We need a small, hygienic six-axis robot arm for food packers. They pick sachets out of crates and lay them in bowls next to open food. The arms they use now collect dirt round screws and cables, and the nightly hose-down kills them. It works behind a guard, so it needn't sense people. Plan on 300 a year.

It has to carry 7 kg at the tool face, reach 927 mm from its upright axis to the wrist centre, and swing 150° either way at 300°/s. The tool face is ISO 9409-1-31.5-4-M5, as customers bring their own grippers. We ship it with a suction lance for sachets up to 300 g that lie as much as 200 mm down in a crate; the cell supplies vacuum, 0.6 bar below atmosphere. It must take foam, fats and hot jets to IP69, with no screw heads on the arm's skin and no electric cables outside. It stands on a 168.3 mm tube, with cables and air coming up inside that tube, and the foot has to stay within a 250 mm square. Keep arm, foot flange and lance under 55 kg together. Our cabinet gives it 200 V and 1 kVA, and every axis must hold still when the power goes.

Aim for €15,000 in parts and labour, without the cabinet. We have our own turning, milling and assembly, and the usual suppliers: foundries of all kinds, sheet metal and laser shops, forges, plastics and rubber moulders, extruders, platers and painters, and the catalogue houses for gears, motors and bearings.

---

**What the shoulder must hold**

The worst case is the arm stretched level with 7 kg at the tool face. With 445 mm from shoulder to elbow and a forearm of 440 mm set 40 mm above the elbow axis, the wrist is 445 + √(440² + 40²) = 887 mm from the shoulder. The shoulder stands 40 mm ahead of the upright axis, which gives the 927 mm. The tool face is 80 mm further on, so the payload asks 7 × 9.81 × 0.967 = 66 N m. I estimate the links beyond the shoulder at 23 kg, centred 0.385 m out: another 87 N m. That makes 153 N m at the shoulder, and by the same estimate 59 N m at the elbow.

Swinging has no gravity load. The stretched arm has an inertia of about 13 kg m², so a peak of 304 N m reaches 300°/s in about 0.22 s, not counting the spinning rotor's own inertia.

**A fork, with the cables on the side away from the gears**

The simple layout is a single beam beside the turret, with the cables passing through a hollow gear. A hollow size 32 unit is 147 mm across and rated at 118 N m: too weak for 153 N m, and already wider than the 131 mm shoulder barrel I want. A high-torque cup gear of size 32 is 110 mm across and rated at 178 N m, but has no room for cables. So the upper arm becomes an H. Its left leg holds the gear side, and its right leg turns on a hollow trunnion that carries the cables. The price is a second seal at each joint.

The motor can't lie in the barrel either. The gear cartridge fills 73 of its 114 mm, and motor, brake and encoder are about 128 mm long even without the shaft's end. Both arm motors therefore sit in the bridge between the legs and drive 15 mm toothed belts in the left leg. The forearm repeats the idea: motor 5 lies across it, with a belt in the left cheek and a hollow trunnion in the right. Axes 1, 4 and 6 run along their links, where there is length for motor and gear on one line; 1 and 4 are hollow for the cables.

| Axis | Rated / peak, N m | Gear | Motor speed at full axis speed |
|---|---|---|---|
| 1 swing | 118 / 304 | 80 | 4800 rpm at 360°/s |
| 2 shoulder | 178 / 433 | 100, belt 1.2 | 5760 rpm at 285°/s |
| 3 elbow | 82 / 178 | 80 | 5540 rpm at 410°/s |
| 4 roll | 22 / 43 | 80 | 7270 rpm at 545°/s |
| 5 bend | 18 / 37 | 80 | 7290 rpm at 540°/s |
| 6 twist | 11 / 23 | 50 | 7250 rpm at 870°/s |

On axes 2, 3 and 5 the motor rides on the gear's output side, which adds one to the ratio. The first three motors may run at 6000 rpm and the wrist motors at 7500. At 70% efficiency the shoulder's hold takes 153 / (120 × 0.7) = 1.8 of the motor's 2.4 N m. Every motor has a spring-applied brake; the shoulder's holds 3.2 × 1.2 × 101 = 388 N m, 2.5 times the load.

Crossed roller bearings carry shoulder and elbow on the gear side. The thin ball bearings opposite let their trunnions slide, so that two fixed bearings don't fight over the casting's width. The shoulder fork is clamped to its hub by fourteen M6: 14 × 15.5 kN × 0.1 × 28.5 mm = 620 N m by friction, above the peak of 433.

All torque of axes 2 and 3 runs through the left leg, so its wall is 9 mm at the shoulder end and 7.5 mm above, against 5 mm elsewhere. The motors' milled seat cuts into it at the leg's root. With a 20 mm round in the corner of the fork's gap, only 4.7 mm would be left there, and I estimate 55 MPa at hard starts, against a fatigue limit near 60. The corner is therefore rounded by 28 mm, which leaves about 8 mm. Even if the stress falls only in step with the wall, that makes 55 × 4.7 / 8 = 32 MPa. The larger round adds at most 20 g, and by my estimate it passes the turret's skirt at more than 10 mm at full lean. A crack there would drop the arm, so the root must still be tested before release.

Swing has a mechanical stop 1.3° beyond ±170°. A 12 mm pin meets a steel block held by two 4 mm dowels. They hold about 7 kN; the drive can push just under 3.9 kN (304 N m at 79 mm). In a runaway, about 260 J at full speed, they shear and the block crushes a polypropylene buffer.

**Castings that the price and the weight allow**

Stainless housings would need no paint, but at equal walls they weigh nearly three times as much as aluminium, which the 55 kg rules out. Milling the hollow links from solid wastes most of the block. Die casting needs ten large dies for 300 arms a year. So the ten housings and covers are sand cast in A356, cored, milled at their seats and painted white. Sand casting asks for draft, walls of 4 mm and more, and 2.5 mm of stock on most seats.

Round parts are turned: steel C45 where threads and bearings carry torque, 6061 for motor frames. Most flat ones are laser-cut. To save cost, axes 2 and 3 use the same type of motor, and 5 and 6 the same stator and brake. Gears, frameless motors, brakes, encoders, belts and bearings are bought.

**Keeping the jet out**

Each moving seam but the last has a blue NBR lip, bonded to one link, that runs on a polished 316 disc on the other. The lip leans outward, so a jet presses it shut. Behind it sits a shaft seal, or a gear or bearing with its own seal. The tool flange turns in a bought two-lip seal.

Covers close metal to metal on a 2 mm O-ring in a 1.5 mm groove. Their screws come from the inner faces of the forks and lie under flush caps. Where no screw reaches, a cone-point screw under a plug draws a stud down.

The foot is a stainless plate on a 220 mm flange. Its four M10 sit on a 224 mm circle, so their heads stay outside the 168.3 mm tube and can be reached from below. Bare, their sockets would hold dirt, so each head lies 0.8 mm deep under a flush 24 mm cap. The four M5 of the lance's hub lie under flush plugs in straight 10 mm counterbores, which leave 1.75 mm beside the lance for its weld; countersinks under caps would leave 0.35 mm. These plugs are renewed whenever the lance comes off.

**One trunk from foot to wrist**

Power, encoder lines and two 4 mm air hoses rise through axis 1, pass the right trunnions and run through axis 4. Acetal tubes keep them off the spinning shafts. They are tied to posts well beyond each tube, so that the twist spreads over a long run. Drive 4 and the forearm have their own plugged harnesses. A lithium cell in the base keeps the encoders counting: 1.2 Ah / 90 µA = 13,000 hours unplugged. It is changed from outside.

The air lines join on the forearm into one 6 mm hose to the lance. At 0.6 bar, the cup's 18 mm mouth pulls 15 N; a 300 g sachet lifted at 20 m/s² needs 9 N.

**Putting a closed fork together**

A one-piece fork can only slide over its barrel square to the axis, so whatever centres it must go in afterwards: a steel sleeve on the left (two dowels at the wrist), the trunnion on the right. The order is drives on the bench, turret on drive 1, both into the base, then upper arm, elbow, forearm and wrist. The trunk is drawn in from the foot, then the foot and the covers close, and the outer air fittings, lance and hose go on last. For service, the side covers open on to the belts, motors 2, 3 and 5, and the forearm's plugs. A vacuum of 0.3 bar then tests for leaks, as it loads the lips from outside like wash water. It is drawn through the hole of the forearm's threaded cap, so the skin needs no test plug; that cap's own O-ring goes untested, so it needs a test of its own, under a suction bell.

**Against the brief**

- Payload 7 kg: met at the tool face for holding, with 153 of 178 N m at the shoulder and 59 of 82 at the elbow. Fast cycles at full load and full stretch need pauses. Their length has to be worked out, and a heat run in the closed arm must confirm the motors' ratings. At the lance's tip 7 kg would ask 22 N m of axis 5, over its 18, so the lance is for sachets only.
- Reach: met, 927 mm.
- Swing: met, ±170° at 360°/s.
- Tool face: met, with four M5 on 31.5 mm, a 40 mm rim and a 20 mm bore.
- Sachets of 300 g: to be tested. Crate depth of 200 mm: met for the hub, which stays 221 mm above the cup's mouth; the hose's loop is to be tried in a crate.
- IP69: to be tested. I estimate that the forearm covers' seams open by up to 0.26 of their 0.5 mm squeeze, and the lips need a groove behind them that must be rinsed. Foam and fats still need a soak test on paint and seals.
- No screw heads on the skin: met for the screws that hold the links, covers, foot and lance. Threaded caps and air fittings show. The buyer has yet to accept them, and the lance's elbow fitting needs a plug in its open socket.
- No electric cables outside: met, all run inside.
- Foot: met, 220 mm square of 250. Its sockets and air ports open into the tube.
- Mass: met by estimate, 45 kg plus 3 kg for flange and lance.
- 200 V: met, as all motors are wound for it. 1 kVA: to be tested on the real cycle. At 300°/s the swing's peak torque alone takes 304 × 5.24 = 1.6 kW, so the cabinet must store energy or soften the ramps.
- Holding without power: met, a brake on every axis: 388 N m against 153 at the shoulder, 3.2 × 81 = 259 against 59 at the elbow, and 26 or more at roll and bend against the payload's 5.5. A torn belt would free axis 2, 3 or 5, so the belts' load and life must be settled before release.
- €15,000: not costed; quotes and assembly times must decide it. Sand castings, repeated motor types and bought gears serve it.

Weak spots remain. Only swing has a mechanical stop; the other five axes rely on the controller. A controller fault could drive the arm past its range, so shoulder and elbow need stops too before release. That need is missed: the stops' place and strength have to be worked out, they may cost some travel, and the model doesn't have them. Within its range the arm could still hit someone teaching it, so I release it only for a cabinet with a hand-held enabling switch that stops the arm when let go, and a separate watch that keeps teaching slow. With the forearm rolled over, the Y fitting can hit the upper arm in the last 6° of the elbow's fold, so the controller must bar that zone. The trunk twists by an estimated 370 to 410° a metre, which I would like nearer 180, so it needs a longer free run or cores rated for such twist. Worn cores, earth among them, could put 200 V on a wet arm, so that cabinet must also cut the supply on earth leakage, with a breaker that also senses direct current from the amplifiers, and before release a twisting test must set when the trunk is renewed. At the wrist's limits the outer hose bends to about 12 mm radius, where 30 is advised, so daily programs shouldn't dwell there, and the loop needs a new length or route.

design.py (build123d, millimetres) builds the pieces and their assembly, and ends with product, the parts list, where each made piece names the folder of its shop programs. Its other words: bodies: what moves as one, the first standing still; joins: how the copies of a body hold; joints: a tree, each at 0 in the pose drawn; couples: gears, screws, belts and cables; order: each copy with the way it comes from, and how far; show: about six seconds of the product at work; stands: false if it is held, hung or bolted down; mounted: what a wall, door or bench holds; yearly: how many are made in a year; spec: the ratings, loads, sizes and flows of such a product; drives: what moves each axis; tools: tool points with their payload; harnesses: wires and cables with their ends, holds and runs, cut to length. Part 1 of 5:

FILE: design.py
"""Hygienic six-axis robot arm, 7 kg payload and 927 mm reach, with a suction lance."""
import math
from contextlib import contextmanager
from functools import cache
from types import SimpleNamespace as Sizes

from build123d import *


# ---- Axes
SHOULDER_Z, SHOULDER_X = 330, 40  # axis 2 above the mounting face, and ahead of axis 1
UPPER_ARM, ELBOW_RISE = 445, 40  # axis 2 to axis 3, and axis 3 to axis 4
FOREARM, FLANGE_X = 440, 80  # axis 3 to axis 5, and axis 5 to the tool flange
SWING, LEAN, DROOP, BEND, TWIST = -12, 3.5, 32.5, 54, 26
DRAFT = math.tan(math.radians(1.1))
BASE_WALL, WALL, THIN_WALL = 8, 5, 4
CORD, CORD_GROOVE, CORD_INSET, COVER_RIM = 2, (2.6, 1.5), 2.8, 6.5  # O-rings of the covers; their groove, its middle from the edge, and the rim that it lies in
STOCK, SEAT_PRESS, SEAT_PLAY = 2.5, 0.008, 0.02  # machining stock of the castings; how tight bearings sit, and how loose where they float
LIP_BEND, WEAR, BOND = 0.5, 0.8, 0.1  # how far a seal's lip is bent back; the stainless discs that the lips run on; play of a bonded seat
CAST_PRESS = {100: 0.04, 52: 0.028, 32: 0.02}  # how tight bearings of each size sit in the castings, which grow more than they do when warm
PILOT_PLAY, WIDE_PLAY = 0.04, 0.1  # play of pilots, taken off the shaft: in bored seats, and in milled ones over 100 across

# ---- Skin: base and turret, in heights above the mounting face
MOUNT, MOUNT_FOOT, MOUNT_TOP = 12, 220, 204  # flared flange of the pedestal
PLATE = 10
FOOT, FOOT_R, NECK = 201, 10, 194
# z, back, front, half width, fullness of the front and of the back half
TURRET_ROWS = [(203, -95, 95, 95, 2, 2), (232, -95, 95, 95, 2, 2), (243, -94, 94, 90, 2, 2), (251, -92, 93, 76, 2.1, 2.1), (259, -89, 92, 62, 2.4, 2.3),
               (272, -82, 91, 55, 2.7, 2.5), (295, -67, 89, 53, 2.9, 2.7), (320, -50, 86, 52, 3, 2.9), (345, -31, 80, 51, 3, 3), (368, -8, 70, 50, 3, 3)]
# Seams: the seal ring's diameter, the faces of the two links that it lies between, and its bore
WAIST = Sizes(d=190, face=203, fork=213, ring=184, spigot=5)
SHOULDER = Sizes(d=131, face=57, fork=67, ring=126, spigot=5.5, wall=8)
ELBOW = Sizes(d=114, face=51, fork=61, ring=108, spigot=5.5, wall=8)
WRIST = Sizes(d=82, face=32, fork=39, ring=76, spigot=3.5, wall=6)
PAD_OVER = 0.8  # a fork's pad and its wear disc are so much larger than the seal ring
TRACK_BORE, TRACK_T, TRACK_SPIGOT = 178, 3, 2  # the stainless ring under the waist seal
TRACK_Z = WAIST.face - TRACK_T
SKIRT_GROOVE = (218, 1.5, 1)  # round the turret's skirt: lower flank, width and depth
TICK_D, TICK_L, FOOT_TICK_L = 2, 5, 10  # home marks at the seams, and centre marks at the foot

# ---- Skin: upper arm. Its side outline runs round these circles (x, z, radius; negative is hollow)
ARM_OUTLINE = [(0, 0, 68), (163.5, 150, -150), (255, 268, -240), (0, UPPER_ARM, 59.5), (818, 230, 900), (317, 108, 400)]
ARM_GAP, ARM_SPLIT, ARM_EDGE = 68.5, 87, 17  # inner face and cover face of a leg; radius of the windows' edges
BRIDGE_LOW, BRIDGE_HIGH, LOW_CORNER, HIGH_CORNER = 107.5, 265, 28, 62  # the low corner leaves 8 mm of wall beside the motors' seat
ARM_SIDE_LOW, ARM_SIDE_HIGH, ARM_ROUND = 116, 109, 20
BRIDGE_KEEL, BRIDGE_R = -42, 160  # the bridge is lowest at this x, and curves up to clear the turret's skirt at full lean

# ---- Skin: elbow housing (x, bottom, top, half width, fullness of the upper and of the lower half)
ELBOW_ROWS = [(-104, -24, 28, 17, 2.2, 2.6), (-102, -39, 46, 29, 2.2, 2.8), (-96, -50, 62, 39, 2.2, 3.1), (-85, -55, 76, 45, 2.2, 3.4), (-65, -57, 88, 48, 2.2, 3.6),
              (-30, -56, 91, 49, 2.2, 3.6), (0, -54, 92, 49, 2.2, 3.4), (30, -42, 92, 49, 2.1, 2.8), (55, -20, 92, 50, 2, 2.2), (71, -12, 92, 52, 2, 2), (80, -12, 92, 52, 2, 2)]
ROLL = Sizes(d=104, face=71, fork=78, ring=98, spigot=4)

# ---- Skin: forearm and wrist
ROOT_D, HUMP_HALF, HUMP_BLEND = 105, 46, 5  # the round root runs on between the cheeks as a hump and a belly: their half width, and their blend
HUMP, BELLY = (290, 440, 18, 4), (204, 440, 16, 2.4)  # from x to x, each sinks so far into the cheeks; fullness of its section
CHEEK_START, CHEEK_END, CHEEK_FULL = 168, 204, 4.4  # where the cheeks swell out of the root; fullness of their section
CHEEK_HALF, CHEEK_R, CHEEK_GAP, CHEEK_EDGE = 44, 42, 40, 4  # half their height at the seam, behind and at the wrist; their inner faces, and the round on these
CROTCH, CROTCH_ROUNDS, CROTCH_CORNER = 346, ((17, 35), (-9, 37)), 20  # z and radius of its upper and lower round; its blend into the cheeks
FORE_SPLIT, FORE_SIDE, COVER_START = 46, 63, 180
COVER_LEAN = 0.7  # a forearm cover's skin leans in over the O-ring's groove, which lies so much further from the edge
NOSE_D, NOSE_END = 75, 78.5

# ---- Metric screws: pitch, clearance hole, cap head diameter, key. Cap screws are class 12.9
PITCH = {2: 0.4, 3: 0.5, 4: 0.7, 5: 0.8, 6: 1, 8: 1.25, 10: 1.5, 16: 1.5, 20: 1.5, 9.73: 0.907}  # M16 and M20 fine; 9.73 is G1/8
CLEAR = {2: 2.4, 3: 3.4, 4: 4.5, 5: 5.5, 6: 6.6, 8: 9, 10: 11}
HEAD = {2: 3.8, 3: 5.5, 4: 7, 5: 8.5, 6: 10, 8: 13}
KEY = {2: 1.5, 3: 2.5, 4: 3, 5: 4, 6: 5, 8: 6, 10: 8}
WASHER = {3: (3.2, 7, 0.5), 4: (4.3, 9, 0.8)}  # ISO 7089


def bolts(m, count, pcd, start=0):
    """A bolt circle: thread or pin size, count, diameter and first angle."""
    turns = [math.radians(start + 360 * k / count) for k in range(count)]
    return Sizes(m=m, count=count, pcd=pcd, start=start, at=[(pcd / 2 * math.cos(t), pcd / 2 * math.sin(t)) for t in turns])


# ---- Closed strain wave units. z = 0 is the flange's seat, the output looks up
UNIT1 = Sizes(name="strain wave reducer, hollow unit 32, 80 to 1, 118 N m, bore 36", ratio=80, grams=(3060, 900, 400), od=147, flange=11, body=115, depth=32.5, out_z=25, out_d=97,
              race=2, shaft=44, bore=36, in_d=54, in_z=-39.5, screw=25, tapped=8, fixing=bolts(5, 12, 132, 15), output=bolts(5, 12, 72), input=bolts(4, 6, 45))
UNIT4 = Sizes(name="strain wave reducer, hollow unit 17, 80 to 1, 22 N m, bore 19", ratio=80, grams=(680, 200, 120), od=84, flange=7, body=64, depth=28.5, out_z=20, out_d=54,
              race=2, shaft=24, bore=19, in_d=32, in_z=-35.5, screw=16, tapped=5, fixing=bolts(3, 12, 74), output=bolts(3, 12, 40), input=bolts(3, 6, 25.5))
UNIT5 = Sizes(name="strain wave reducer, flat unit 17, 80 to 1, 18 N m, keyed input", ratio=80, grams=(200, 150, 75), od=76, flange=3.5, body=62, depth=15, out_z=7, out_d=54,
              race=-2, shaft=16, bore=0, tapped=5, fixing=bolts(3, 6, 69, 30), output=bolts(3, 8, 42, 22.5), dowels=bolts(3, 2, 42, 90))
UNIT6 = Sizes(name="strain wave reducer, flat unit 17, 50 to 1, 11 N m", ratio=50, grams=(120, 170, 60), od=68, flange=8, body=51, depth=5.5, out_z=11.5, out_d=54,
              race=2, shaft=21, bore=0, in_d=21, in_z=-8.5, screw=16, tapped=6, fixing=bolts(3, 8, 61, 22.5), output=bolts(3, 6, 47.5), input=bolts(3, 3, 15))
SEAT1, SEAT4, SEAT6 = 190, 156, 59.5  # the units' seats along axes 1, 4 and 6

# ---- Gear cartridges of shoulder and elbow: cup set with the mounting and the Oldham coupling of the CSG-2A series, and crossed roller bearing. z = 0 is the barrel's face
GEAR2 = Sizes(name="strain wave reducer, high-torque cup component set 32, 100 to 1, 178 N m", ratio=100, grams=(445, 178, 267), seam=SHOULDER, od=110, width=14, pitch_d=81.28, cup=23.8,
              boss=52, boss_bore=26, hub=31.4, hub_rise=6.2, shaft=14, key=5, room=84, spigot=90, roller=(60, 90, 13), seal=(70, 85, 8),
              fixing=bolts(4, 18, 118, 10), spline=bolts(5, 16, 100, 11.25), spline_screw=30, pins=bolts(4, 2, 100), flex=bolts(8, 8, 40), flex_screw=20, output=bolts(6, 14, 57))
GEAR3 = Sizes(name="strain wave reducer, high-torque cup component set 25, 80 to 1, 82 N m", ratio=80, grams=(210, 84, 126), seam=ELBOW, od=85, width=10, pitch_d=63.5, cup=21.8,
              boss=40, boss_bore=20, hub=25.1, hub_rise=5.2, shaft=11, key=4, room=65, spigot=67, roller=(40, 65, 10), seal=(55, 63, 5),
              fixing=bolts(4, 12, 99, 15), spline=bolts(4, 16, 75), spline_screw=25, pins=bolts(3, 2, 75, 11.25), flex=bolts(6, 8, 30), flex_screw=16, output=bolts(5, 14, 46))
CASE_FLANGE, CLAMP_DISC, CUP_WASHER, END_FLANGE, CAP_TOP, SPLINE_SPIGOT = 3, 3, 1.5, 6, 9, 2
NIP = 0.1  # the cap meets the crossed roller bearing's outer ring so much before its seat; the rings are up to 0.075 under width
SHIM = 0.2  # under the inner ring; it is picked to the measured ring, so that the clamp disc's rim nips it by 0.01 to 0.02
# The fork is clamped metal to metal between the hub and a steel sleeve. With 15.5 kN on each M6, 11 kN on each M5 and a friction of 0.1,
# the shoulder holds 620 N m against a peak of 433, and the elbow 350 N m against 259 from its brake
HUB_FACE, FORK_BACK = SHOULDER.fork - SHOULDER.face + WEAR, SHOULDER.fork - SHOULDER.face + SHOULDER.wall
SLEEVE_D, SLEEVE_Z, SLEEVE_TOP, HUB_SCREW = 36, 6.5, HUB_FACE + 10, 16
KEY_LENGTH, KEY_DROP, KEY_SEAT, DOWEL_L, DOWEL_SLIP = 10, 7, 0.6, 16, 0.5  # a keyseat is 0.6 of its width deep
INPUT_FRONT, INPUT_TAIL, INPUT_SEAL, INPUT_SEAL_Z = (20, 32, 7), (10, 19, 5), (16, 22, 4), -3  # bearings and seal of the input shaft
INPUT_HEAD, INPUT_HEAD_Z, INPUT_Z = 22, 1.5, 9.5  # the shaft's head, on whose face the front bearing stands
CIRCLIP = Sizes(t=1.2, groove=33.7, slot=1.3, lug=4, width=3.3, hole=1.7, gap=6.6, z=INPUT_Z + INPUT_FRONT[2])  # JV 32, in a DIN 472 groove: its lugs point outward, clear of the turning inner ring
END_WASHER = (3.3, 12, 1)  # under the M3 in a shaft's end
WAVE_COLLAR, GRIND = 2, 0.25  # between wave generator and tail bearing; grinding stock across the seal's journal
PULLEY_SCREWS, PULLEY_PILOT, PULLEY_RECESS, INPUT_TAPPED = bolts(3, 6, 13), (6, 3), 4.5, 6
for g in (GEAR2, GEAR3):
    g.roller_z = -1 - g.roller[2]
    g.land = g.roller[0] + 10
    g.shim_z = g.roller_z - SHIM
    g.cup_z = g.shim_z - CLAMP_DISC
    g.spline_z = g.cup_z - g.cup
    g.back_z = g.spline_z - g.width
    g.tail_z = g.back_z - g.hub_rise - WAVE_COLLAR
    g.end_z = g.tail_z - INPUT_TAIL[2]
    g.boss_t = round(0.084 * g.pitch_d, 1)

# ---- Tail bearings of motors and gear inputs. The inner ring is pressed up to a shoulder. The outer ring slides in its seat,
# where a wave washer preloads it and an O-ring keeps it from creeping
WAVE_WASHERS = {od: Sizes(od=od - 0.4, bore=bore, t=t, high=high, free=free, newtons=newtons) for od, bore, t, high, free, newtons in
                [(14, 11, 0.2, 0.8, 1.2, 15), (19, 15.3, 0.25, 1, 1.9, 25), (22, 17.8, 0.3, 1.2, 2.1, 30), (32, 26.4, 0.4, 1.6, 3, 50), (47, 39.2, 0.6, 2.2, 3.9, 90)]}
TAIL_PLAY, CREEP_CORD, CREEP_GROOVE = 0.01, 1, (1.3, 0.85)  # the seat's play; the O-ring, and its groove's width and depth

# ---- Hollow trunnions on the right of axes 2, 3 and 5
TRUNNION = Sizes(seam=SHOULDER, bearing=(80, 100, 10), bore=73, pilot=86, od=102, flange=4, fixing=bolts(4, 6, 94))
WRIST_TRUNNION = Sizes(seam=WRIST, bearing=(40, 52, 7), bore=35, pilot=43, od=58, flange=3.5, fixing=bolts(3, 4, 51, 45))

# ---- Frameless servo motors, wound for 200 V, and their brakes. top: the lamination stack's face toward the load; stalk: how far a brake's socket stands behind it;
# sunk: depth of the counterbores; reader: the encoder's own screws in the brake's back, and cavity: its bore, which the brake's rear spigot centres
RING_ENCODER, ENCODER_D, ENCODER_H, ENCODER_STUB, ENCODER_FIXING = 10, 30, 9, (6, 6), bolts(2, 2, 24)
BRAKE_SPIGOT, DISC_GAP, DUST_SEAL = 1.2, 2, (7, 14, 2)  # at both faces of a brake; from its back to the code disc; the seal that keeps lining dust off a glass disc
STATOR_100 = Sizes(name="frameless servo motor 100 x 15, bore 62, 2.4 N m, 6000 rpm at most, 200 V 750 W", od=100, stack=15, turn=5.5, gap=76, bore=62, grams=(470, 190))
STATOR_60L = Sizes(name="frameless servo motor 60 x 52, bore 25, 2.4 N m, 6000 rpm at most, 200 V 750 W", od=60, stack=52, turn=4.5, gap=37, bore=25, grams=(650, 212))
STATOR_60 = Sizes(name="frameless servo motor 60 x 10, bore 33, 0.5 N m up to 7500 rpm, 200 V 390 W", od=60, stack=10, turn=4.5, gap=43, bore=33, grams=(138, 54))
STATOR_50 = Sizes(name="frameless servo motor 50 x 10, bore 26, 0.32 N m up to 7500 rpm, 200 V 250 W", od=50, stack=10, turn=3, gap=35, bore=26, grams=(92, 38))
BRAKE_90 = Sizes(name="spring-applied hollow brake 3 N m, 24 V 12 W, 90 x 22", od=90, length=22, shaft=35, fixing=bolts(4, 3, 80, 270), sunk=4.5, stalk=0, screw=25, grams=(640, 50),
                 reader=bolts(3, 2, 60, 45), reader_screw=20, cavity=46)
BRAKE_62 = Sizes(name="spring-applied servo holding brake 3.2 N m, 24 V 11 W, 62 x 30", od=62, length=30, shaft=10, fixing=bolts(3, 3, 50, 90), sunk=4.5, stalk=0, screw=30, grams=(520, 28),
                 reader=ENCODER_FIXING, reader_screw=12, cavity=19)
BRAKE_48 = Sizes(name="spring-applied hollow brake 0.6 N m, 24 V 6 W, 48 x 16", od=48, length=16, shaft=20, fixing=bolts(3, 3, 41, 270), sunk=3.5, stalk=13, screw=20, grams=(130, 12),
                 reader=bolts(2, 2, 39, 45), reader_screw=16, cavity=31)
BRAKE_32 = Sizes(name="spring-applied brake 0.32 N m, 24 V 5 W, 32 x 18", od=32, length=18, shaft=8, fixing=bolts(2, 3, 26.5, 90), sunk=2.3, stalk=0, screw=20, grams=(80, 6),
                 reader=ENCODER_FIXING, reader_screw=12, cavity=19)
MOTOR1 = Sizes(core=STATOR_100, brake=BRAKE_90, unit=UNIT1, top=-44, hub=-60, sunk=0, screw=25, floor=-67, tail=(35, 47, 7), shoulder=37, tube=(29, 25), bore=31, collar=121, flange=4)
MOTOR4 = Sizes(core=STATOR_60, brake=BRAKE_48, unit=UNIT4, top=-39, hub=-55, sunk=3.5, screw=20, floor=-56, tail=(20, 32, 7), shoulder=23, tube=(16, 13.5), bore=17, collar=68, flange=3)
MOTOR6 = Sizes(core=STATOR_50, brake=BRAKE_32, unit=UNIT6, top=-9.5, hub=-16.5, sunk=0, screw=12, floor=-23.5, tail=(8, 14, 4), shoulder=9.4, bore=0, collar=55, flange=2.5)
ARM_MOTOR = Sizes(core=STATOR_60L, brake=BRAKE_62, top=-14, floor=-73, tail=(10, 22, 6), front=(12, 28, 8), bore=0, collar=72, waist=67, shield=5, boss=34, tip=39.5, flat=22.5, key=4, screw=16,
                  fixing=bolts(3, 4, 66, 20), plate=(76, 72, 5), apron=4, slots=(32, 27), m=4, slot_screw=14)
BEND_MOTOR = Sizes(core=STATOR_50, brake=BRAKE_32, top=-11, floor=-25, tail=(8, 14, 4), front=(8, 19, 6), bore=0, collar=62, waist=55, shield=4, boss=24, tip=23, flat=5, key=0, screw=12,
                   fixing=bolts(3, 4, 56), plate=(64, 64, 2), apron=0, slots=(26.5, 26.5), m=3, slot_screw=8)
for m in (MOTOR1, MOTOR4, MOTOR6, ARM_MOTOR, BEND_MOTOR):
    m.bottom, m.tail_z, m.lead_r = m.top - m.core.stack, m.floor - m.tail[2], m.core.od / 2 - 4
    m.back = m.tail_z - WAVE_WASHERS[m.tail[1]].high - BRAKE_SPIGOT
    m.brake_back = m.back - m.brake.length
FLAT, MOTOR_KEY_Z, MOTOR_KEY_L = 0.5, 25.5, 20  # depth of the flats for brake discs and set screws; the key under an arm motor's pulley
SMALL_HEAD = 4.5  # of the M3 in the rotor shafts of axes 4 and 6, which stand 0.5 clear of the shaft beside them
TUBE_PLAY, TUBE_OVER, TUBE_FLANGE, KEEPER_T = 0.2, 2, 1.5, 3  # cable tubes: play in the next link, and how far they stand out of it; their flange, and the keeper over it
GH_SOCKET = (11, 5.6, 4.5), (9, 4.4), 3.2  # for a six-way JST GH plug: body, cavity and its depth
BOARD_T, LEAD_D, LEAD_HOLE = 1.6, 3.5, 4

# ---- Belt stages: 1.2 to 1 at the shoulder, else 1 to 1. z: the belt's middle above the barrel's face.
# HTD grooves have a round bottom (groove across), flanks that flare, and rounded tips
FLARE = 6
ARM_BELT = Sizes(pitch=5, teeth=24, width=15, land=0.57, depth=2.2, groove=3.2, tip=0.48, back=1.2, z=35.5, hub=INPUT_FRONT[0], foot=INPUT_Z, top=44, m=3, screw=35, grams=52, motor=ARM_MOTOR, hand=1)
BEND_BELT = Sizes(pitch=3, teeth=24, width=6, land=0.38, depth=1.3, groove=1.9, tip=0.3, back=0.8, z=18.5, hub=14, bore=8, key=2, foot=0, top=22, m=3, screw=20, grams=10, motor=BEND_MOTOR, hand=-1)
SHOULDER_PINION = Sizes(**vars(ARM_BELT) | {"teeth": 20, "grams": 36})  # holding the rated load at full reach takes 1.8 of the motor's 2.4 N m
MOTOR_X, SHOULDER_SPAN, ELBOW_SPAN, BEND_SPAN = -34, 155, 222.5, 133.5  # the spans suit belts of 420, 565 and 339
MOTOR2_Z = math.sqrt(SHOULDER_SPAN ** 2 - MOTOR_X ** 2)
MOTOR3_Z = UPPER_ARM - math.sqrt(ELBOW_SPAN ** 2 - MOTOR_X ** 2)
MOTOR5_X = FOREARM - BEND_SPAN
ARM_WEB, FORE_WEB, WEB, SPOT_FACE = 67, 34, 8, 14  # faces that carry the motor plates; thickness of their webs
MOTOR_SEAT = (ARM_MOTOR.plate[0] + 2, MOTOR3_Z - MOTOR2_Z + ARM_MOTOR.plate[1] + 2 * ARM_MOTOR.apron + 4, 6.5)  # milled flat under both arm motors
MOTOR5_WAY = (BEND_MOTOR.plate[1] + 8, BEND_MOTOR.plate[0] + 4, 6)  # cored through the fork's root, for motor 5 and the travel of its plate

# ---- Inside the castings
LEDGE, LEDGE_T, LEDGE_D, BASE_MOUTH, BASE_THROAT = SEAT1 - MOTOR1.flange, 12, UNIT1.od + 1, 160, 164
FOOT_BOLTS, PLATE_SCREWS = bolts(10, 4, 224, 45), [(x, y) for x in (-88, 88) for y in (-50, 50)]
FOOT_RING, FOOT_GROOVE = (170, 3), (173, 4, 2.3)  # O-ring; its groove's middle, width and depth
FOOT_DOWEL, FOOT_DOWELS = 8, [(50, 88), (-50, -88)]
FOOT_GASKET, FOOT_REBATE = (3.5, 1.5), 1.2  # width and thickness of the gaskets round both faces of the base plate; depth of their rebates
FLOOR_TOP = 223
# The trunk lies loose in both cable tubes, and is tied to a post well beyond each, so that it twists over a long straight stretch
SWING_POST, ROLL_POST = Sizes(m=5, length=120, at=(-11, -20)), Sizes(m=4, length=80, at=bolts(0, 1, 26, 285).at[0])
SWING_FLANGE, TURRET_SCREWS, TURRET_MOUTH, TURRET_BOSS = 178, bolts(5, 12, 160, 15), 140, 16  # the turret's ring boss stands on a steel flange
# Stop of axis 1. A pin meets the block's post 1.3 degrees past each end of the range. Two soft dowels, loaded only in shear, hold 7 kN, against 3.9 kN from the drive.
# A blow at speed shears them, and the block crushes a buffer along their channel, whose lip keeps the block from tipping and the buffer from buckling.
# The buffer's 147 mm2 yield at 5.9 kN: 260 J in 44 of its 145 mm. Dowels and buffer are then renewed.
STOP_R, STOP_ARC, STOP_RIB, STOP_POST, STOP_PLAY = 79, 60, 16, (12, 25), 0.3  # the block's angle and height; width and height of its post
SHEAR_PIN, SHEAR_HOLE, SHEAR_PIN_TURN, STRIKER, STRIKER_DROP = (4, 24), 4.1, 20, (12, 28), 10  # the dowels are pressed into the block, and have room in the base
CHANNEL, UNDERCUT, CHANNEL_END, BUFFER_T, BUFFER_GAP, BUFFER_M, BUFFER_SCREW = 11, 20, 50, 10, 3.5, 3, 54  # the channel's width at the lip and under it
TURRET_ROOM = [(FLOOR_TOP, -89, 89, 89, 2, 2), (231, -89, 89, 89, 2, 2), (240, -88, 88, 84, 2, 2), (247, -87, 88, 71, 2.1, 2.1), (256, -84, 87, 57, 2.4, 2.3),
               (271, -76, 86, 50, 2.7, 2.5), (294, -61, 84, 48, 2.9, 2.7), (319, -44, 80, 47, 3, 2.9), (343, -26, 74, 46, 3, 3), (362, -7, 66, 45, 3, 3)]
ELBOW_ROOM = [(-99, -22, 26, 15, 2.2, 2.6), (-97, -36, 43, 26, 2.2, 2.8), (-92, -46, 59, 35, 2.2, 3.1), (-83, -50, 72, 40, 2.2, 3.4), (-64, -52, 83, 43, 2.2, 3.6),
              (-30, -51, 86, 44, 2.2, 3.6), (0, -49, 87, 44, 2.2, 3.4), (28, -38, 87, 44, 2.1, 2.8), (50, -18, 87, 44, 2, 2.3), (63, -9, 87, 45, 2, 2)]
SNOUT_END, BULKHEAD = SEAT4 - MOTOR4.flange, SEAT4 + UNIT4.out_z
ROLL_BOSS, ROLL_BOSS_X = 46, BULKHEAD + 12  # seat of the forearm's screws, which are driven through its side openings
ARM_SCREWS = [(-50, 72, 180), (10, 72, 25), (-50, 335, 180), (18, 383, -25), (-44, 394, 180)]  # x, z, and the way from the boss to its wall
BELT_BOSSES = [(SHOULDER, ARM_SCREWS[1], 14), (ELBOW, ARM_SCREWS[3], -9)]  # the bosses that the arm's belts pass, and the lean of each belt's run
BOSS_FLAT, BELT_WAY = 4, (4, ARM_BELT.width + 5, 24)  # they are milled flat so far from their screws; depth, width and length of that cut
# The upper arm's left leg carries the torques of axes 2 and 3 and all side force. Its wall is thicker: from z to z, and how thick
DRIVE_LEG = [(0, (MOTOR2_Z + MOTOR3_Z) / 2, 9), ((MOTOR2_Z + MOTOR3_Z) / 2, UPPER_ARM, 7.5)]
FORE_SCREWS = [(400, 27 * hand, 90 * hand) for hand in (1, -1)]
# Where no screw can reach a cover from inside a fork, a cone-point set screw wedges in the neck of a stud and draws it down
STUD_D, STUD_L, STUD_THREAD, STUD_RELIEF, STUD_SLOT = 6, 16, (4, 6.5), (3, 1.6), 1.6
STUD_NECK, LOCK_M, LOCK_DEPTH, LOCK_TIP = (3.6, 6, 8.5), 5, 8, 1.2  # the neck's diameter, start and end; the set screw, its axis below the seam, the flat of its point
LOCK_REACH = STUD_NECK[0] / 2 + LOCK_DEPTH + LOCK_TIP / 2 - STUD_NECK[2]  # from the stud's axis to the point
ARM_STUD, FORE_STUD, ARM_LOCK, FORE_LOCK = (*bolts(0, 1, 112, -60).at[0], -60), (222, -22, -90), 6, 20  # the studs, and the lengths of their set screws
SCREW_CAP, CAP_PIN = (10.6, 0.8), (2.6, 1.3)  # each cover screw is sunk under a flush cap, whose pin is pressed into its socket
FOOT_CAP, FOOT_CAP_PIN = (24, 0.8), (6.3, 3)  # the same for the foot bolts
LOCK_PLUG, PLUG_PRESS, DRILL_POINT = (7, 1.3), 0.2, 118  # each set screw lies under a flush plug
ARM_PLUG, FORE_PLUG = (9.8, 0), (23.8, 12)  # over a set screw: from the stud's axis to the skin, and the skin's slope
GASKET_GAP, GASKET_T = 0.4, 0.5  # the seam at a forearm cover's rear end, and the gasket that is squeezed in it
TURRET_EARTH, TURRET_EARTH_Y = (62, 316, -20), 34
ARM_CLIPS, ARM_EARTH, ARM_CLIP_Y = [(2, 118, 0), (2, 250, 0)], (2, 184, 0), 80
ELBOW_CLIP, ELBOW_EARTH, ELBOW_CLIP_Y, ELBOW_CLIP_TURN = (-10, -26, -100), (26, -4, -40), 22, -66
FORE_CLIP, FORE_EARTH, FORE_CLIP_Y = (262, -24.5, -90), (262, -34), 40
WRIST_EARTH, WRIST_EARTH_Y, LUG_T = (-10, 7, 135), 0, 10
CLIP_REACH, CLIP_T = 13, 2.4  # from a clip's screw to its cable; its foot
MOUNT_HOLE, PLATE_SUNK, CLIP_POST = 160, 5.5, 20
BOARD, BOARD_AT, BOARD_RISE = (84, 44), (0, -42), 6
BOARD_HOLES = [(x, y) for x in (-38, 38) for y in (-18, 18)]
BOARD_PORTS, BOARD_INLET, BOARD_CELL, ENCODER_PORT = {n: (12.5 * (n - 3.5), -10) for n in range(1, 7)}, (-16, 16), (14, 12), (0, -8)
CELL_AT = Pos(-98, 0, 42) * Rot(0, 90, 0)  # the holder's seat in the base's rear wall, looking in
CELL_D, CELL_L, CELL_NECK, CELL_FLANGE, CELL_RING = 14.5, 25, 8, (30, 4), (17, 1.5)  # size 1/2 AA; the holder's neck and flange, and the O-ring of its cap
CELL_SPRING = Sizes(od=14, bore=10, t=0.2, high=1.2)  # the holder's waved contact, 2 high when free
POWER_AT, POWER_SHELL, POWER_SCREWS = (-36, 22), 45, bolts(3, 4, 56, 45)  # MS3102 shell 28
POWER_WELL, POWER_PANEL = 62, 3  # room for the plug's 50 mm nut, which leaves 17 mm of the shell free
SIGNAL_AT, EARTH_AT, AIR_IN, BASE_CLIP, BASE_CLIP_TURN = (-62, -26), (-20, 64), [(22, 58), (4, 68)], (40, 13), 90

# ---- Air outlets and tool
PAD_TOP, PAD_T, PAD_X, PAD_WIDTH, CAP_X, AIR_OUT = 55, 11, (188, 278), 34, 205, (231, 249)
HOSE_D, HOSE_R, HOSE_TURN, HOSE_LEAN, Y_PITCH, Y_LENGTH, FITTING_H = 6, 90, 52, -22, 12, 26, 16
FLANGE_T, FLANGE_FOOT, FLANGE_RIM, FLANGE_BORE = 9, 3, 40, 20  # ISO 9409-1-31.5-4-M5
FLANGE_COLLAR, FLANGE_RING = (55, 7.5), (42, 7)  # bore and height of the collar that the seal runs on; the O-ring in it, which the tool presses shut
TOOL_SCREWS, TOOL_DOWEL = bolts(5, 4, 31.5, 45), bolts(5, 1, 31.5)
TOOL_PLUG, TOOL_SUNK = (10, 2.2), 5  # the flush plugs over the tool's screws, and the depth of their counterbores, which clear the lance's weld
LANCE_D, LANCE_L, LANCE_SEAT, LANCE_BORE, CUP_THREAD = 18, 194, 4, 8, (9.73, 9)  # G1/8
HUB_D, HUB_L, PORT_Z, PORT_FACE, PORT_THREAD = 53, 24, 17, 1.5, 6
PORT_AT = Pos(0, HUB_D / 2 - PORT_FACE, PORT_Z) * Rot(-90, 0, 0)
SWIVEL = Sizes(d=10, rise=7, height=14, reach=16, turn=195)  # the tool's elbow fitting lies close to the hub, and clears the forearm at any bend and twist
SWIVEL_AT, SWIVEL_MOUTH = PORT_AT * Rot(0, 0, SWIVEL.turn), Pos(SWIVEL.reach, 0, SWIVEL.rise) * Rot(0, 90, 0)
NOSE_BORE, NOSE_DEPTH, NOSE_SEAL, SEAL_PRESS = 68.5, 38, (60, 70, 7), 0.3  # the flange seal, and how much larger than its bore it is to DIN 3760
CAP_RING = (23, 2)  # O-ring under the socket cap
LEAD_IN, ARM_STOCK = 0.5, 4
ON_FLOOR = (Align.CENTER, Align.CENTER, Align.MIN)


# ---------------------------------------------------------------- Outlines and outer bodies
def side(y):
    """The plane at y on which side outlines (x, z) are drawn; its normal is -y."""
    return Plane.XZ.offset(-y)


def round_outline(circles, inset=0):
    """A face whose edge runs anticlockwise round the circles and along their common tangents."""
    rounds = [(Vector(x, y), r - inset) for x, y, r in circles]
    normals = []
    for (a, ra), (b, rb) in zip(rounds, rounds[1:] + rounds[:1]):
        turn = math.atan2((b - a).Y, (b - a).X) - math.acos((ra - rb) / (b - a).length)
        normals.append(Vector(math.cos(turn), math.sin(turn)))
    edges = []
    for k, ((a, ra), (b, rb)) in enumerate(zip(rounds, rounds[1:] + rounds[:1])):
        before, after = normals[k - 1], normals[k]
        edges += [Edge.make_tangent_arc(a + before * ra, Vector(-before.Y, before.X), a + after * ra), Edge.make_line(a + after * ra, b + after * rb)]
    return Face(Wire(edges))


def even(rows, count=24):
    """Rows at even steps, on curves that pass through the given ones without overshoot."""
    steps = [math.hypot(b[0] - a[0], max(abs(v - u) for u, v in zip(a[1:4], b[1:4]))) for a, b in zip(rows, rows[1:])]
    rates = [[(v - u) / h for u, v in zip(a, b)] for a, b, h in zip(rows, rows[1:], steps)]
    slopes = [rates[0], *([2 * p * q / (p + q) if p * q > 0 else 0 for p, q in zip(a, b)] for a, b in zip(rates, rates[1:])), rates[-1]]
    out = []
    for i in range(count):
        s, k = i * sum(steps) / (count - 1), 0
        while k < len(steps) - 1 and s > steps[k]:
            s, k = s - steps[k], k + 1
        t, h = s / steps[k], steps[k]
        out.append([(1 + 2 * t) * (1 - t) ** 2 * a + t * (1 - t) ** 2 * h * p + t * t * (3 - 2 * t) * b + t * t * (t - 1) * h * q
                    for a, b, p, q in zip(rows[k], rows[k + 1], slopes[k], slopes[k + 1])])
    return out


def sections(rows, plane):
    """Full ovals, symmetric about y = 0, stacked along the plane's normal."""
    faces = []
    for at, low, high, half, n_high, n_low in even(rows):
        points = []
        for k in range(24):
            c, s = math.cos(math.radians(15 * k + 180)), math.sin(math.radians(15 * k + 180))
            n = n_high if c > 0 else n_low
            reach = (abs(c) ** n + abs(s) ** n) ** (-1 / n)
            points.append(plane.from_local_coords(((low + high) / 2 + (high - low) / 2 * reach * c, half * reach * s, at)))
        faces.append(Face(Wire([Edge.make_spline(points, periodic=True, parameters=list(range(25)))])))
    return faces


def profile(points, plane=Plane.XZ):
    """A closed polygon on the plane, for revolving or extruding."""
    return plane * Face(Wire.make_polygon(points))


def barrel(d, y0, y1, x=0, z=0, draft=DRAFT):
    """A round boss along y, d across at y0, that narrows toward y1 by its draft."""
    place = Plane((x, y0, z), x_dir=(0, 0, -1), z_dir=(0, y1 - y0, 0))
    length = abs(y1 - y0)
    return Solid.make_cone(d / 2, d / 2 - draft * length, length, place) if draft else Solid.make_cylinder(d / 2, length, place)


def drum(d, half, x=0, z=0):
    """A barrel from -half to half, d across at its ends, with draft from the middle."""
    r = d / 2
    return Solid.revolve(profile([(-half, z), (-half, z - r), (0, z - r - DRAFT * half), (half, z - r), (half, z)], Plane.YZ.offset(x)), 360, Axis((x, 0, z), (0, 1, 0)))


ALONG_X = Plane((0, 0, 0), x_dir=(0, 0, 1), z_dir=(1, 0, 0))


@cache
def arm_body(inset=0):
    """Two legs and the bridge, between the cover faces; with an inset, the room inside them."""
    start, end = -5, ARM_SPLIT + ARM_STOCK + 4 * inset
    with BuildPart() as body:
        loft([side(y) * round_outline(ARM_OUTLINE, inset + DRAFT * y) for y in (start, end)], ruled=True)
        keel = Axis((BRIDGE_KEEL, 0, BRIDGE_LOW + BRIDGE_R), (0, 1, 0))
        with BuildSketch(Plane(keel.position, x_dir=(0, 1, 0), z_dir=(1, 0, 1))):
            with Locations((0, inset - BRIDGE_R)):
                RectangleRounded(2 * (ARM_GAP + inset), UPPER_ARM, LOW_CORNER + inset, align=(Align.CENTER, Align.MAX))
        revolve(axis=keel, revolution_arc=90, mode=Mode.SUBTRACT)
        with BuildSketch(Plane.YZ):
            with Locations((0, BRIDGE_HIGH - inset)):
                RectangleRounded(2 * (ARM_GAP + inset), UPPER_ARM, HIGH_CORNER + inset, align=(Align.CENTER, Align.MIN))
        extrude(amount=120, both=True, mode=Mode.SUBTRACT)
        fillet([e for e in body.edges() if e.center().Y > start + 1 and all(v.Y < end - 1 for v in e.vertices()) and sharp(body.part, e)], ARM_EDGE - inset)
        split(bisect_by=Plane.XZ, keep=Keep.BOTTOM)
        mirror(about=Plane.XZ)
    return body.part


def sharp(part, edge):
    """Whether the two faces at this edge meet at an angle."""
    normals = [f.normal_at(edge @ 0.5) for f in part.faces() if any(edge.is_same(e) for e in f.edges())]
    return len(normals) == 2 and normals[0].dot(normals[1]) < 0.9


@cache
def arm_dome(inset=0):
    """The left cover's outside, which falls toward the elbow; with an inset, the room under it."""
    with BuildPart() as dome:
        loft([side(y) * round_outline(ARM_OUTLINE, inset + DRAFT * y) for y in (ARM_SPLIT - 10, ARM_SIDE_LOW + 10)], ruled=True)
        split(bisect_by=Plane((0, ARM_SIDE_LOW - inset, 0), z_dir=(0, UPPER_ARM, ARM_SIDE_LOW - ARM_SIDE_HIGH)), keep=Keep.BOTTOM)
        fillet(dome.faces().sort_by(Axis.Y)[-1].edges(), ARM_ROUND - inset)
    return dome.part


def turned(z0, outside, inside=(), edge=0.4):
    """The half section of a round piece that starts at z0; each step is (diameter, the z at which it ends). Outer corners are chamfered."""
    def stairs(steps):
        return [p for (d, z), before in zip(steps, [z0] + [z for _, z in steps]) for p in (Vector(d / 2, before), Vector(d / 2, z))]
    points, out = stairs(outside) + stairs(inside or [(0, outside[-1][1])])[::-1], []
    for k, p in enumerate(points):
        a, b = points[k - 1] - p, points[(k + 1) % len(points)] - p
        size = min(edge, 0.4 * a.length, 0.4 * b.length)
        out += [p + a.normalized() * size, p + b.normalized() * size] if p.X and size > 0.15 and a.cross(b).Z < 0 else [p]
    return profile(out)


def left(y, x=0, z=0):
    """A place on the robot's left whose z points along +y."""
    return Pos(x, y, z) * Rot(-90, 0, 0)


def right(y, x=0, z=0):
    return Pos(x, -y, z) * Rot(90, 0, 0)


def ahead(x, z=0):
    return Pos(x, 0, z) * Rot(0, 90, 0)


def up(z):
    return Pos(0, 0, z)


def down(z):
    return Pos(0, 0, z) * Rot(180, 0, 0)


def corners(x, y):
    return [(x, y), (-x, y), (-x, -y), (x, -y)]


def spots(points, place, flip=False):
    """The points as places on a face; flipped, they look the other way."""
    return [place * Pos(*p) * Rot(180 * flip, 0, 0) for p in points]


def bore(d, depth, *places):
    """Cuts a flat-bottomed hole down from each place of the part being built."""
    add([place * Solid.make_cylinder(d / 2, depth, Plane.XY.offset(-depth)) for place in places], mode=Mode.SUBTRACT)


def tap(m, depth, *places):
    """A blind thread, with its core hole three pitches deeper."""
    bore(m, depth, *places)
    bore(m - PITCH[m], depth + 3 * PITCH[m], *places)


def skim(d, place, inner=0, height=12):
    """Faces a round or ring-shaped seat down to the place."""
    tool = Solid.make_cylinder(d / 2, height)
    add(place * (tool - Solid.make_cylinder(inner / 2, height) if inner else tool), mode=Mode.SUBTRACT)


def lugs(points, y0, y1, d=12, draft=0, reach=40):
    """Bosses along y, d wide at y0, each drawn out to its wall."""
    outlines = [[(x, z, d / 2), (x + reach * math.cos(math.radians(way)), z + reach * math.sin(math.radians(way)), d / 2)] for x, z, way in points]
    if draft:
        return [Solid.make_loft([(side(y) * round_outline(circles, -draft * abs(y - y0))).outer_wire() for y in (y0, y1)], True) for circles in outlines]
    return [Solid.extrude(side(y0) * round_outline(circles), (0, y1 - y0, 0)) for circles in outlines]


def tick(*places, length=TICK_L):
    """Cuts a half-round mark along the skin, down from each place."""
    bore(TICK_D, length, *places)


def cross_tick(*places):
    """Mills a mark into the skin where no cutter gets along it; it runs from the seam along the place's x."""
    slot = round_outline([(0, 0, TICK_D / 2), (TICK_L - TICK_D / 2, 0, TICK_D / 2)])
    add([place * Solid.extrude(up(-TICK_D / 2) * slot, (0, 0, 2 * TICK_D)) for place in places], mode=Mode.SUBTRACT)


def lock_place(stud, split_y, hand):
    """Where a set screw's axis crosses its stud's; z points out through the skin."""
    x, z, way = stud
    return Pos(x, hand * (split_y - LOCK_DEPTH), z) * Rot(0, 90 - way, 0)


def plug_place(stud, split_y, plug, hand):
    """The place on the skin over a set screw."""
    reach, slope = plug
    return lock_place(stud, split_y, hand) * up(reach) * Rot(-hand * slope, 0, 0)


def screw_caps(points, gap, hand):
    """The places of the cover screws on one inner face of a fork."""
    return [(right if hand > 0 else left)(-gap, x, z) for x, z, _ in points]


def sink(d, depth, angle, *places):
    """Cuts a hole down from each place that ends in a cone of this angle."""
    outline = profile([(0, 2), (d / 2, 2), (d / 2, -depth), (0, -depth - d / 2 / math.tan(math.radians(angle / 2)))])
    add([place * Solid.revolve(outline, 360, Axis.Z) for place in places], mode=Mode.SUBTRACT)


def stud_holes(stud, split_y, plug):
    for hand, at in ((1, left), (-1, right)):
        bore(STUD_D, STUD_L + 0.8, at(split_y, *stud[:2]))
        bore(LOCK_M, plug[0], lock_place(stud, split_y, hand) * up(plug[0]))
        sink(*LOCK_PLUG, DRILL_POINT, plug_place(stud, split_y, plug, hand))


def band(outline, y0, y1, outer, inner):
    """What lies between two insets of a side outline."""
    return Solid.extrude(side(y0) * Face(round_outline(outline, outer).outer_wire(), [round_outline(outline, inner).outer_wire()]), (0, y1 - y0, 0))


def cord_groove(outline, y):
    width, depth = CORD_GROOVE
    add(band(outline, y, y + depth, CORD_INSET - width / 2, CORD_INSET + width / 2), mode=Mode.SUBTRACT)


def ridge(place, half=120):
    """Cuts off what lies above the place, leaving draft to both sides of y = 0."""
    points = [(-half, -half * DRAFT), (0, 0), (half, -half * DRAFT), (half, 20), (-half, 20)]
    extrude(place * profile(points, Plane.YZ), half, both=True, mode=Mode.SUBTRACT)


# ---------------------------------------------------------------- Castings: the blank with its stock, the cored room, then the machining
CENTRE_MARKS = [Rot(0, 0, 90 * k) * Pos(FOOT / 2 - 0.2, 0) * down(PLATE) for k in range(4)]  # for setting the robot up
# Home marks. With every axis at 0, they line up in pairs across the seams, and the nose's with the flange's dowel
BASE_MARK, SKIRT_MARK = Pos(NECK / 2, 0, TRACK_Z), Pos(WAIST.d / 2, 0) * down(WAIST.fork)
ARM_MARKS = [Pos(0, seam.fork + WEAR) * ahead((seam.d + PAD_OVER) / 2, z) * Rot(0, 0, 90) for seam, z in ((SHOULDER, 0), (ELBOW, UPPER_ARM))]
ROLL_MARK, ROOT_MARK = Pos(ROLL.face, 0, ELBOW_RISE + ROLL.d / 2) * Rot(0, 0, 180), ahead(ROLL.fork + WEAR, ROOT_D / 2) * down(0)
CHEEK_MARK, NOSE_MARK = Pos(FOREARM, WRIST.fork + WEAR, (WRIST.d + PAD_OVER) / 2) * Rot(0, 0, 90), ahead(NOSE_END, -NOSE_D / 2)
SHEAR_PINS = [bolts(0, 1, 2 * STOP_R, 180 + hand * SHEAR_PIN_TURN).at[0] for hand in (1, -1)]
BUFFER_TAPS = [Rot(0, 0, hand * BUFFER_SCREW) * Pos(STOP_R, 0, LEDGE) for hand in (1, -1)]
# The edges of the covers' seams
ARM_RIM = [(x, z, r - DRAFT * ARM_SPLIT) for x, z, r in ARM_OUTLINE]
FORE_RIM = [(FOREARM, 0, CHEEK_R), (CHEEK_END, CHEEK_HALF - 18, 18), (193, 21.5, 11.5), (193, -21.5, 11.5), (CHEEK_END, 18 - CHEEK_HALF, 18)]
FORE_CORD = [(x, z, r - COVER_LEAN) for x, z, r in FORE_RIM]


def square_to_round(inset, z0, z1):
    """The base's sections at two heights."""
    faces = []
    for z in (z0, z1):
        t = (z - PLATE) / (WAIST.face - PLATE)
        r = FOOT_R + (NECK / 2 - 2 - FOOT_R) * t
        c = (FOOT + (NECK - FOOT) * t) / 2 - r
        faces.append(up(z) * round_outline([(c, c, r), (-c, c, r), (-c, -c, r), (c, -c, r)], inset))
    return faces


@cache
def base_blank():
    with BuildPart() as blank:
        loft(square_to_round(0, PLATE - STOCK, TRACK_Z + TRACK_SPIGOT + STOCK), ruled=True)
    return blank.part


@cache
def base_room():
    with BuildPart() as room:
        loft(square_to_round(BASE_WALL, PLATE + 12, LEDGE - LEDGE_T - 1.5), ruled=True)
        with BuildSketch(Plane.XY.offset(PLATE)):  # corner bosses of the foot bolts
            with PolarLocations(FOOT_BOLTS.pcd / 2 + 20, 4, FOOT_BOLTS.start):
                SlotCenterToCenter(40, 24)
        extrude(amount=26, mode=Mode.SUBTRACT)
        revolve(turned(PLATE - 5, [(BASE_MOUTH, PLATE + 20), (MOTOR1.collar - 2 * STOCK, LEDGE + STOCK), (BASE_THROAT, TRACK_Z + TRACK_SPIGOT + STOCK)], edge=0), Axis.Z)
        with BuildSketch(Plane.XY.offset(LEDGE)):  # abutments at the ends of the stop's channel
            with Locations(*[Rot(0, 0, hand * (CHANNEL_END - 10)) * Pos(LEDGE_D / 2 - STOCK + 10, 0) for hand in (1, -1)]):
                RectangleRounded(20, 44, 4)
        extrude(amount=30, mode=Mode.SUBTRACT)
    return room.part


def channel(width, start, end):
    """A round-ended band along the stop's circle, between two angles."""
    with BuildSketch(mode=Mode.PRIVATE) as outline:
        SlotArc(Edge.make_circle(STOP_R, start_angle=start, end_angle=end), width)
    return outline.sketch


def make_base():
    with BuildPart() as base:
        add(base_blank())
        add(base_room(), mode=Mode.SUBTRACT)
        skim(2 * FOOT, down(PLATE))
        skim(FOOT + 20, up(TRACK_Z), TRACK_BORE - 3 * BOND)
        skim(FOOT, up(TRACK_Z + TRACK_SPIGOT))
        skim(LEDGE_D, up(LEDGE), height=30)
        for width, height in ((CHANNEL, 30), (UNDERCUT, BUFFER_T + STOP_PLAY)):
            extrude(up(LEDGE) * channel(width, CHANNEL_END, 360 - CHANNEL_END), height, dir=(0, 0, 1), mode=Mode.SUBTRACT)
        seat(MOTOR1.collar, LEDGE_T + 2, up(LEDGE))
        skim(LEDGE_D - 3, down(LEDGE - LEDGE_T))
        bore(CLEAR[UNIT1.fixing.m], LEDGE_T, *spots(UNIT1.fixing.at, up(LEDGE)))
        tap(BUFFER_M, 9, *BUFFER_TAPS)
        bore(SHEAR_HOLE, LEDGE_T + 2, *spots(SHEAR_PINS, up(LEDGE)))  # right through, so that sheared stubs can be driven out
        skim(CELL_FLANGE[0] + 2, CELL_AT * down(0))
        bore(20, BASE_WALL + 1, CELL_AT * down(0))  # M20 x 1.5
        middle, width, depth = FOOT_GROOVE
        skim(middle + width, down(PLATE + depth), middle - width)
        tap(FOOT_BOLTS.m, 17, *spots(FOOT_BOLTS.at, down(PLATE)))  # blind, as they lie outside the O-ring
        tap(5, 6.8, *spots(PLATE_SCREWS, down(PLATE)))
        bore(FOOT_DOWEL, 8, *[Pos(*p) * down(PLATE) for p in FOOT_DOWELS])
        tick(*CENTRE_MARKS, length=FOOT_TICK_L)
        tick(BASE_MARK)
    return base.part

def seat(d, depth, place):
    """A bore with a lead-in."""
    bore(d, depth, place)
    add(place * Solid.make_cone(d / 2, d / 2 + LEAD_IN, LEAD_IN, Plane.XY.offset(-LEAD_IN)), mode=Mode.SUBTRACT)


def barrel_room(seam, case, trunnion, x=0, z=0):
    """Adds a barrel's inside to a room: thick rings at both ends, and their cored bores."""
    inner_left, inner_right = seam.face - 14, seam.face + seam.spigot - trunnion.bearing[2] - 4
    add([barrel(seam.d - 2, inner_left, 80, x, z, 0), barrel(seam.d - 2, -inner_right, -80, x, z, 0)], mode=Mode.SUBTRACT)
    belly = barrel(seam.d - 2 * THIN_WALL - 1, -inner_right, inner_left, x, z, 0)
    add(belly.fillet(3, belly.edges().filter_by(GeomType.CIRCLE)))
    add(barrel(case - 2 * STOCK, inner_left - 1, seam.face + 30, x, z))
    add(barrel(trunnion.bearing[1] - 5 - 2 * STOCK, 1 - inner_right, -seam.face - 35, x, z))


def barrel_mark(seam, x=0, z=0):
    """On a barrel's left rim: in front, but on top of the wrist."""
    return left(seam.face, x, z + seam.d / 2) if seam is WRIST else left(seam.face, x + seam.d / 2, z)


def barrel_seats(seam, case, fixing, trunnion, x=0, z=0):
    """Machines a barrel: the gear's seat on the left; the seal ring's spigot and the bearing's seat on the right."""
    _, od, width = trunnion.bearing
    skim(seam.d + 4, left(seam.face, x, z))
    seat(case, 15, left(seam.face, x, z))
    tap(fixing.m, 2 * fixing.m, *spots(fixing.at, left(seam.face, x, z)))
    tick(barrel_mark(seam, x, z))
    skim(seam.d + 4, right(seam.face, x, z), seam.ring)
    end = right(seam.face + seam.spigot, x, z)
    skim(seam.d, end)
    seat(od - CAST_PRESS[od], width, end)
    bore(od - 5, width + 5, end)


def barrel_blank(seam, x=0, z=0):
    return [drum(seam.d, seam.face + STOCK, x, z), barrel(seam.ring + 4, -seam.face, -seam.face - seam.spigot - STOCK, x, z)]


@cache
def turret_blank():
    with BuildPart() as blank:
        loft(sections(TURRET_ROWS, Plane.XY))
        add(barrel_blank(SHOULDER, SHOULDER_X, SHOULDER_Z))
        ridge(down(WAIST.fork - WAIST.spigot - STOCK - 1.5))
    return blank.part


@cache
def turret_room():
    with BuildPart() as room:
        loft(sections(TURRET_ROOM, Plane.XY))
        split(bisect_by=Plane.XY.offset(FLOOR_TOP + TURRET_BOSS))
        revolve(turned(WAIST.face - 20, [(SWING_FLANGE - 2 * STOCK, FLOOR_TOP - STOCK), (TURRET_MOUTH, FLOOR_TOP + TURRET_BOSS + 1)], edge=0), Axis.Z)
        barrel_room(SHOULDER, GEAR2.od, TRUNNION, SHOULDER_X, SHOULDER_Z)
        add(lugs([TURRET_EARTH], LUG_T - TURRET_EARTH_Y, -TURRET_EARTH_Y), mode=Mode.SUBTRACT)
    return room.part


def make_turret():
    rim, (groove_z, width, depth) = WAIST.fork - WAIST.spigot, SKIRT_GROOVE
    with BuildPart() as turret:
        add(turret_blank())
        add(turret_room(), mode=Mode.SUBTRACT)
        barrel_seats(SHOULDER, GEAR2.od, GEAR2.fixing, TRUNNION, SHOULDER_X, SHOULDER_Z)
        skim(2 * WAIST.d, down(rim))
        skim(2 * WAIST.d, down(WAIST.fork), WAIST.ring)
        skim(2 * WAIST.d, up(groove_z), WAIST.d - 2 * depth, width)
        seat(SWING_FLANGE, FLOOR_TOP - rim, down(rim))
        tap(TURRET_SCREWS.m, 11, *spots(TURRET_SCREWS.at, down(FLOOR_TOP)))
        bore(STRIKER[0], 9, Pos(STOP_R, 0) * down(FLOOR_TOP))
        bore(4, LUG_T, right(TURRET_EARTH_Y, *TURRET_EARTH[:2]))
        tick(SKIRT_MARK)
    return turret.part


ARM_HUBS = [(SHOULDER, GEAR2, 0), (ELBOW, GEAR3, UPPER_ARM)]
ARM_PADS = [place for z in (MOTOR2_Z, MOTOR3_Z) for place in spots(corners(*ARM_MOTOR.slots), left(ARM_WEB, MOTOR_X, z))]
FORE_PADS = spots(corners(*BEND_MOTOR.slots), left(FORE_WEB, MOTOR5_X))
BELT_FLATS = [Pos(x, seam.face + ARM_BELT.z, z) * Rot(0, -lean, 0) * Pos(-BOSS_FLAT, 0) for seam, (x, z, _), lean in BELT_BOSSES]


def belt_ways():
    """Cuts the flats on the bosses that the belts pass."""
    depth, width, length = BELT_WAY
    add([place * Solid.make_box(*BELT_WAY, Plane((-depth, -width / 2, -length / 2))) for place in BELT_FLATS], mode=Mode.SUBTRACT)


def pads(places, depth):
    """Round pads on a web, with 1.5 of stock."""
    return [place * Solid.make_cylinder(SPOT_FACE / 2 - 2, depth + 1.5, Plane.XY.offset(-depth)) for place in places]


@cache
def arm_blank():
    with BuildPart() as blank:
        add(arm_body())
        for hand in (1, -1):
            add([barrel(seam.d + PAD_OVER, hand * (seam.fork - 2), hand * (ARM_SPLIT - 1), 0, z, 0) for seam, _, z in ARM_HUBS])
    return blank.part


@cache
def arm_room():
    with BuildPart() as room:
        add(arm_body(WALL))
        for z0, z1, wall in DRIVE_LEG:
            leg = Solid.make_box(UPPER_ARM, ARM_SPLIT + ARM_STOCK - ARM_WEB - 1, z1 - z0, Plane((-UPPER_ARM / 2, ARM_WEB + 1, z0)))
            add(leg - arm_body(wall), mode=Mode.SUBTRACT)
        with BuildSketch(side(ARM_WEB + 2)):  # web that carries both motors
            with Locations((MOTOR_X, (MOTOR2_Z + MOTOR3_Z) / 2 + 15)):
                Rectangle(110, 230)
            with Locations((MOTOR_X, MOTOR2_Z), (MOTOR_X, MOTOR3_Z)):
                Circle(ARM_MOTOR.collar / 2 + 2, mode=Mode.SUBTRACT)
            with Locations((MOTOR_X, (MOTOR2_Z + MOTOR3_Z) / 2)):
                Circle(22, mode=Mode.SUBTRACT)
        extrude(amount=WEB + 2, mode=Mode.SUBTRACT)
        for hand in (1, -1):
            add(lugs([*ARM_SCREWS, ARM_STUD], hand * ARM_GAP, hand * ARM_SIDE_LOW), mode=Mode.SUBTRACT)
        add(lugs([*ARM_CLIPS, ARM_EARTH], 16 - ARM_CLIP_Y, -ARM_CLIP_Y), mode=Mode.SUBTRACT)
        for seam, gear, z in ARM_HUBS:
            for hand, d in ((1, gear.output.pcd + 16), (-1, TRUNNION.od + 2)):
                add(barrel(d - 1, hand * seam.fork, hand * (seam.fork + seam.wall + STOCK), 0, z, 0), mode=Mode.SUBTRACT)
            add([barrel(d - 2 * STOCK, hand * (seam.fork - 2), hand * ARM_SPLIT, 0, z, 0) for hand, d in ((1, ARM_BELT.hub + 4), (-1, TRUNNION.pilot))])
    return room.part


def make_upper_arm():
    with BuildPart() as arm:
        add(arm_blank())
        add(arm_room(), mode=Mode.SUBTRACT)
        for hand, at in ((1, left), (-1, right)):
            skim(3 * UPPER_ARM, at(ARM_SPLIT))
            for seam, _, z in ARM_HUBS:
                bore(seam.d + 4, 4, at(seam.fork + WEAR, 0, z))
            bore(CLEAR[4], ARM_SPLIT - ARM_GAP, *[at(ARM_SPLIT, x, z) for x, z, _ in ARM_SCREWS])
            sink(SCREW_CAP[0], 0, 90, *screw_caps(ARM_SCREWS, ARM_GAP, hand))
        for seam, gear, z in ARM_HUBS:
            drive, idle = left(seam.fork + seam.wall, 0, z), right(seam.fork + seam.wall, 0, z)
            skim(gear.output.pcd + 16, drive, height=20)
            seat(SLEEVE_D, seam.wall, drive)
            bore(CLEAR[gear.output.m], seam.wall, *spots(gear.output.at, drive))
            skim(TRUNNION.od + 2, idle, height=20)
            seat(TRUNNION.pilot, seam.wall, idle)
            bore(TRUNNION.fixing.m, seam.wall, *spots(TRUNNION.fixing.at, idle))
        cross_tick(*ARM_MARKS)
        stud_holes(ARM_STUD, ARM_SPLIT, ARM_PLUG)
        with BuildSketch(side(ARM_SPLIT)):
            with Locations((MOTOR_X, (MOTOR2_Z + MOTOR3_Z) / 2)):
                RectangleRounded(*MOTOR_SEAT)
        extrude(amount=ARM_SPLIT - ARM_WEB, mode=Mode.SUBTRACT)
        belt_ways()
        bore(ARM_MOTOR.m, WEB, *ARM_PADS)
        tap(4, 9, *[right(ARM_CLIP_Y, x, z) for x, z, _ in (*ARM_CLIPS, ARM_EARTH)])
    return arm.part


@cache
def arm_cover_room():
    with BuildPart() as room:
        add(arm_dome(THIN_WALL))
        add(band(ARM_RIM, ARM_SPLIT - 5, ARM_SPLIT + THIN_WALL, 0, COVER_RIM), mode=Mode.SUBTRACT)
        add(lugs([*ARM_SCREWS, ARM_STUD], ARM_SPLIT - 5, ARM_SIDE_LOW, draft=1.5 * DRAFT), mode=Mode.SUBTRACT)
    return room.part
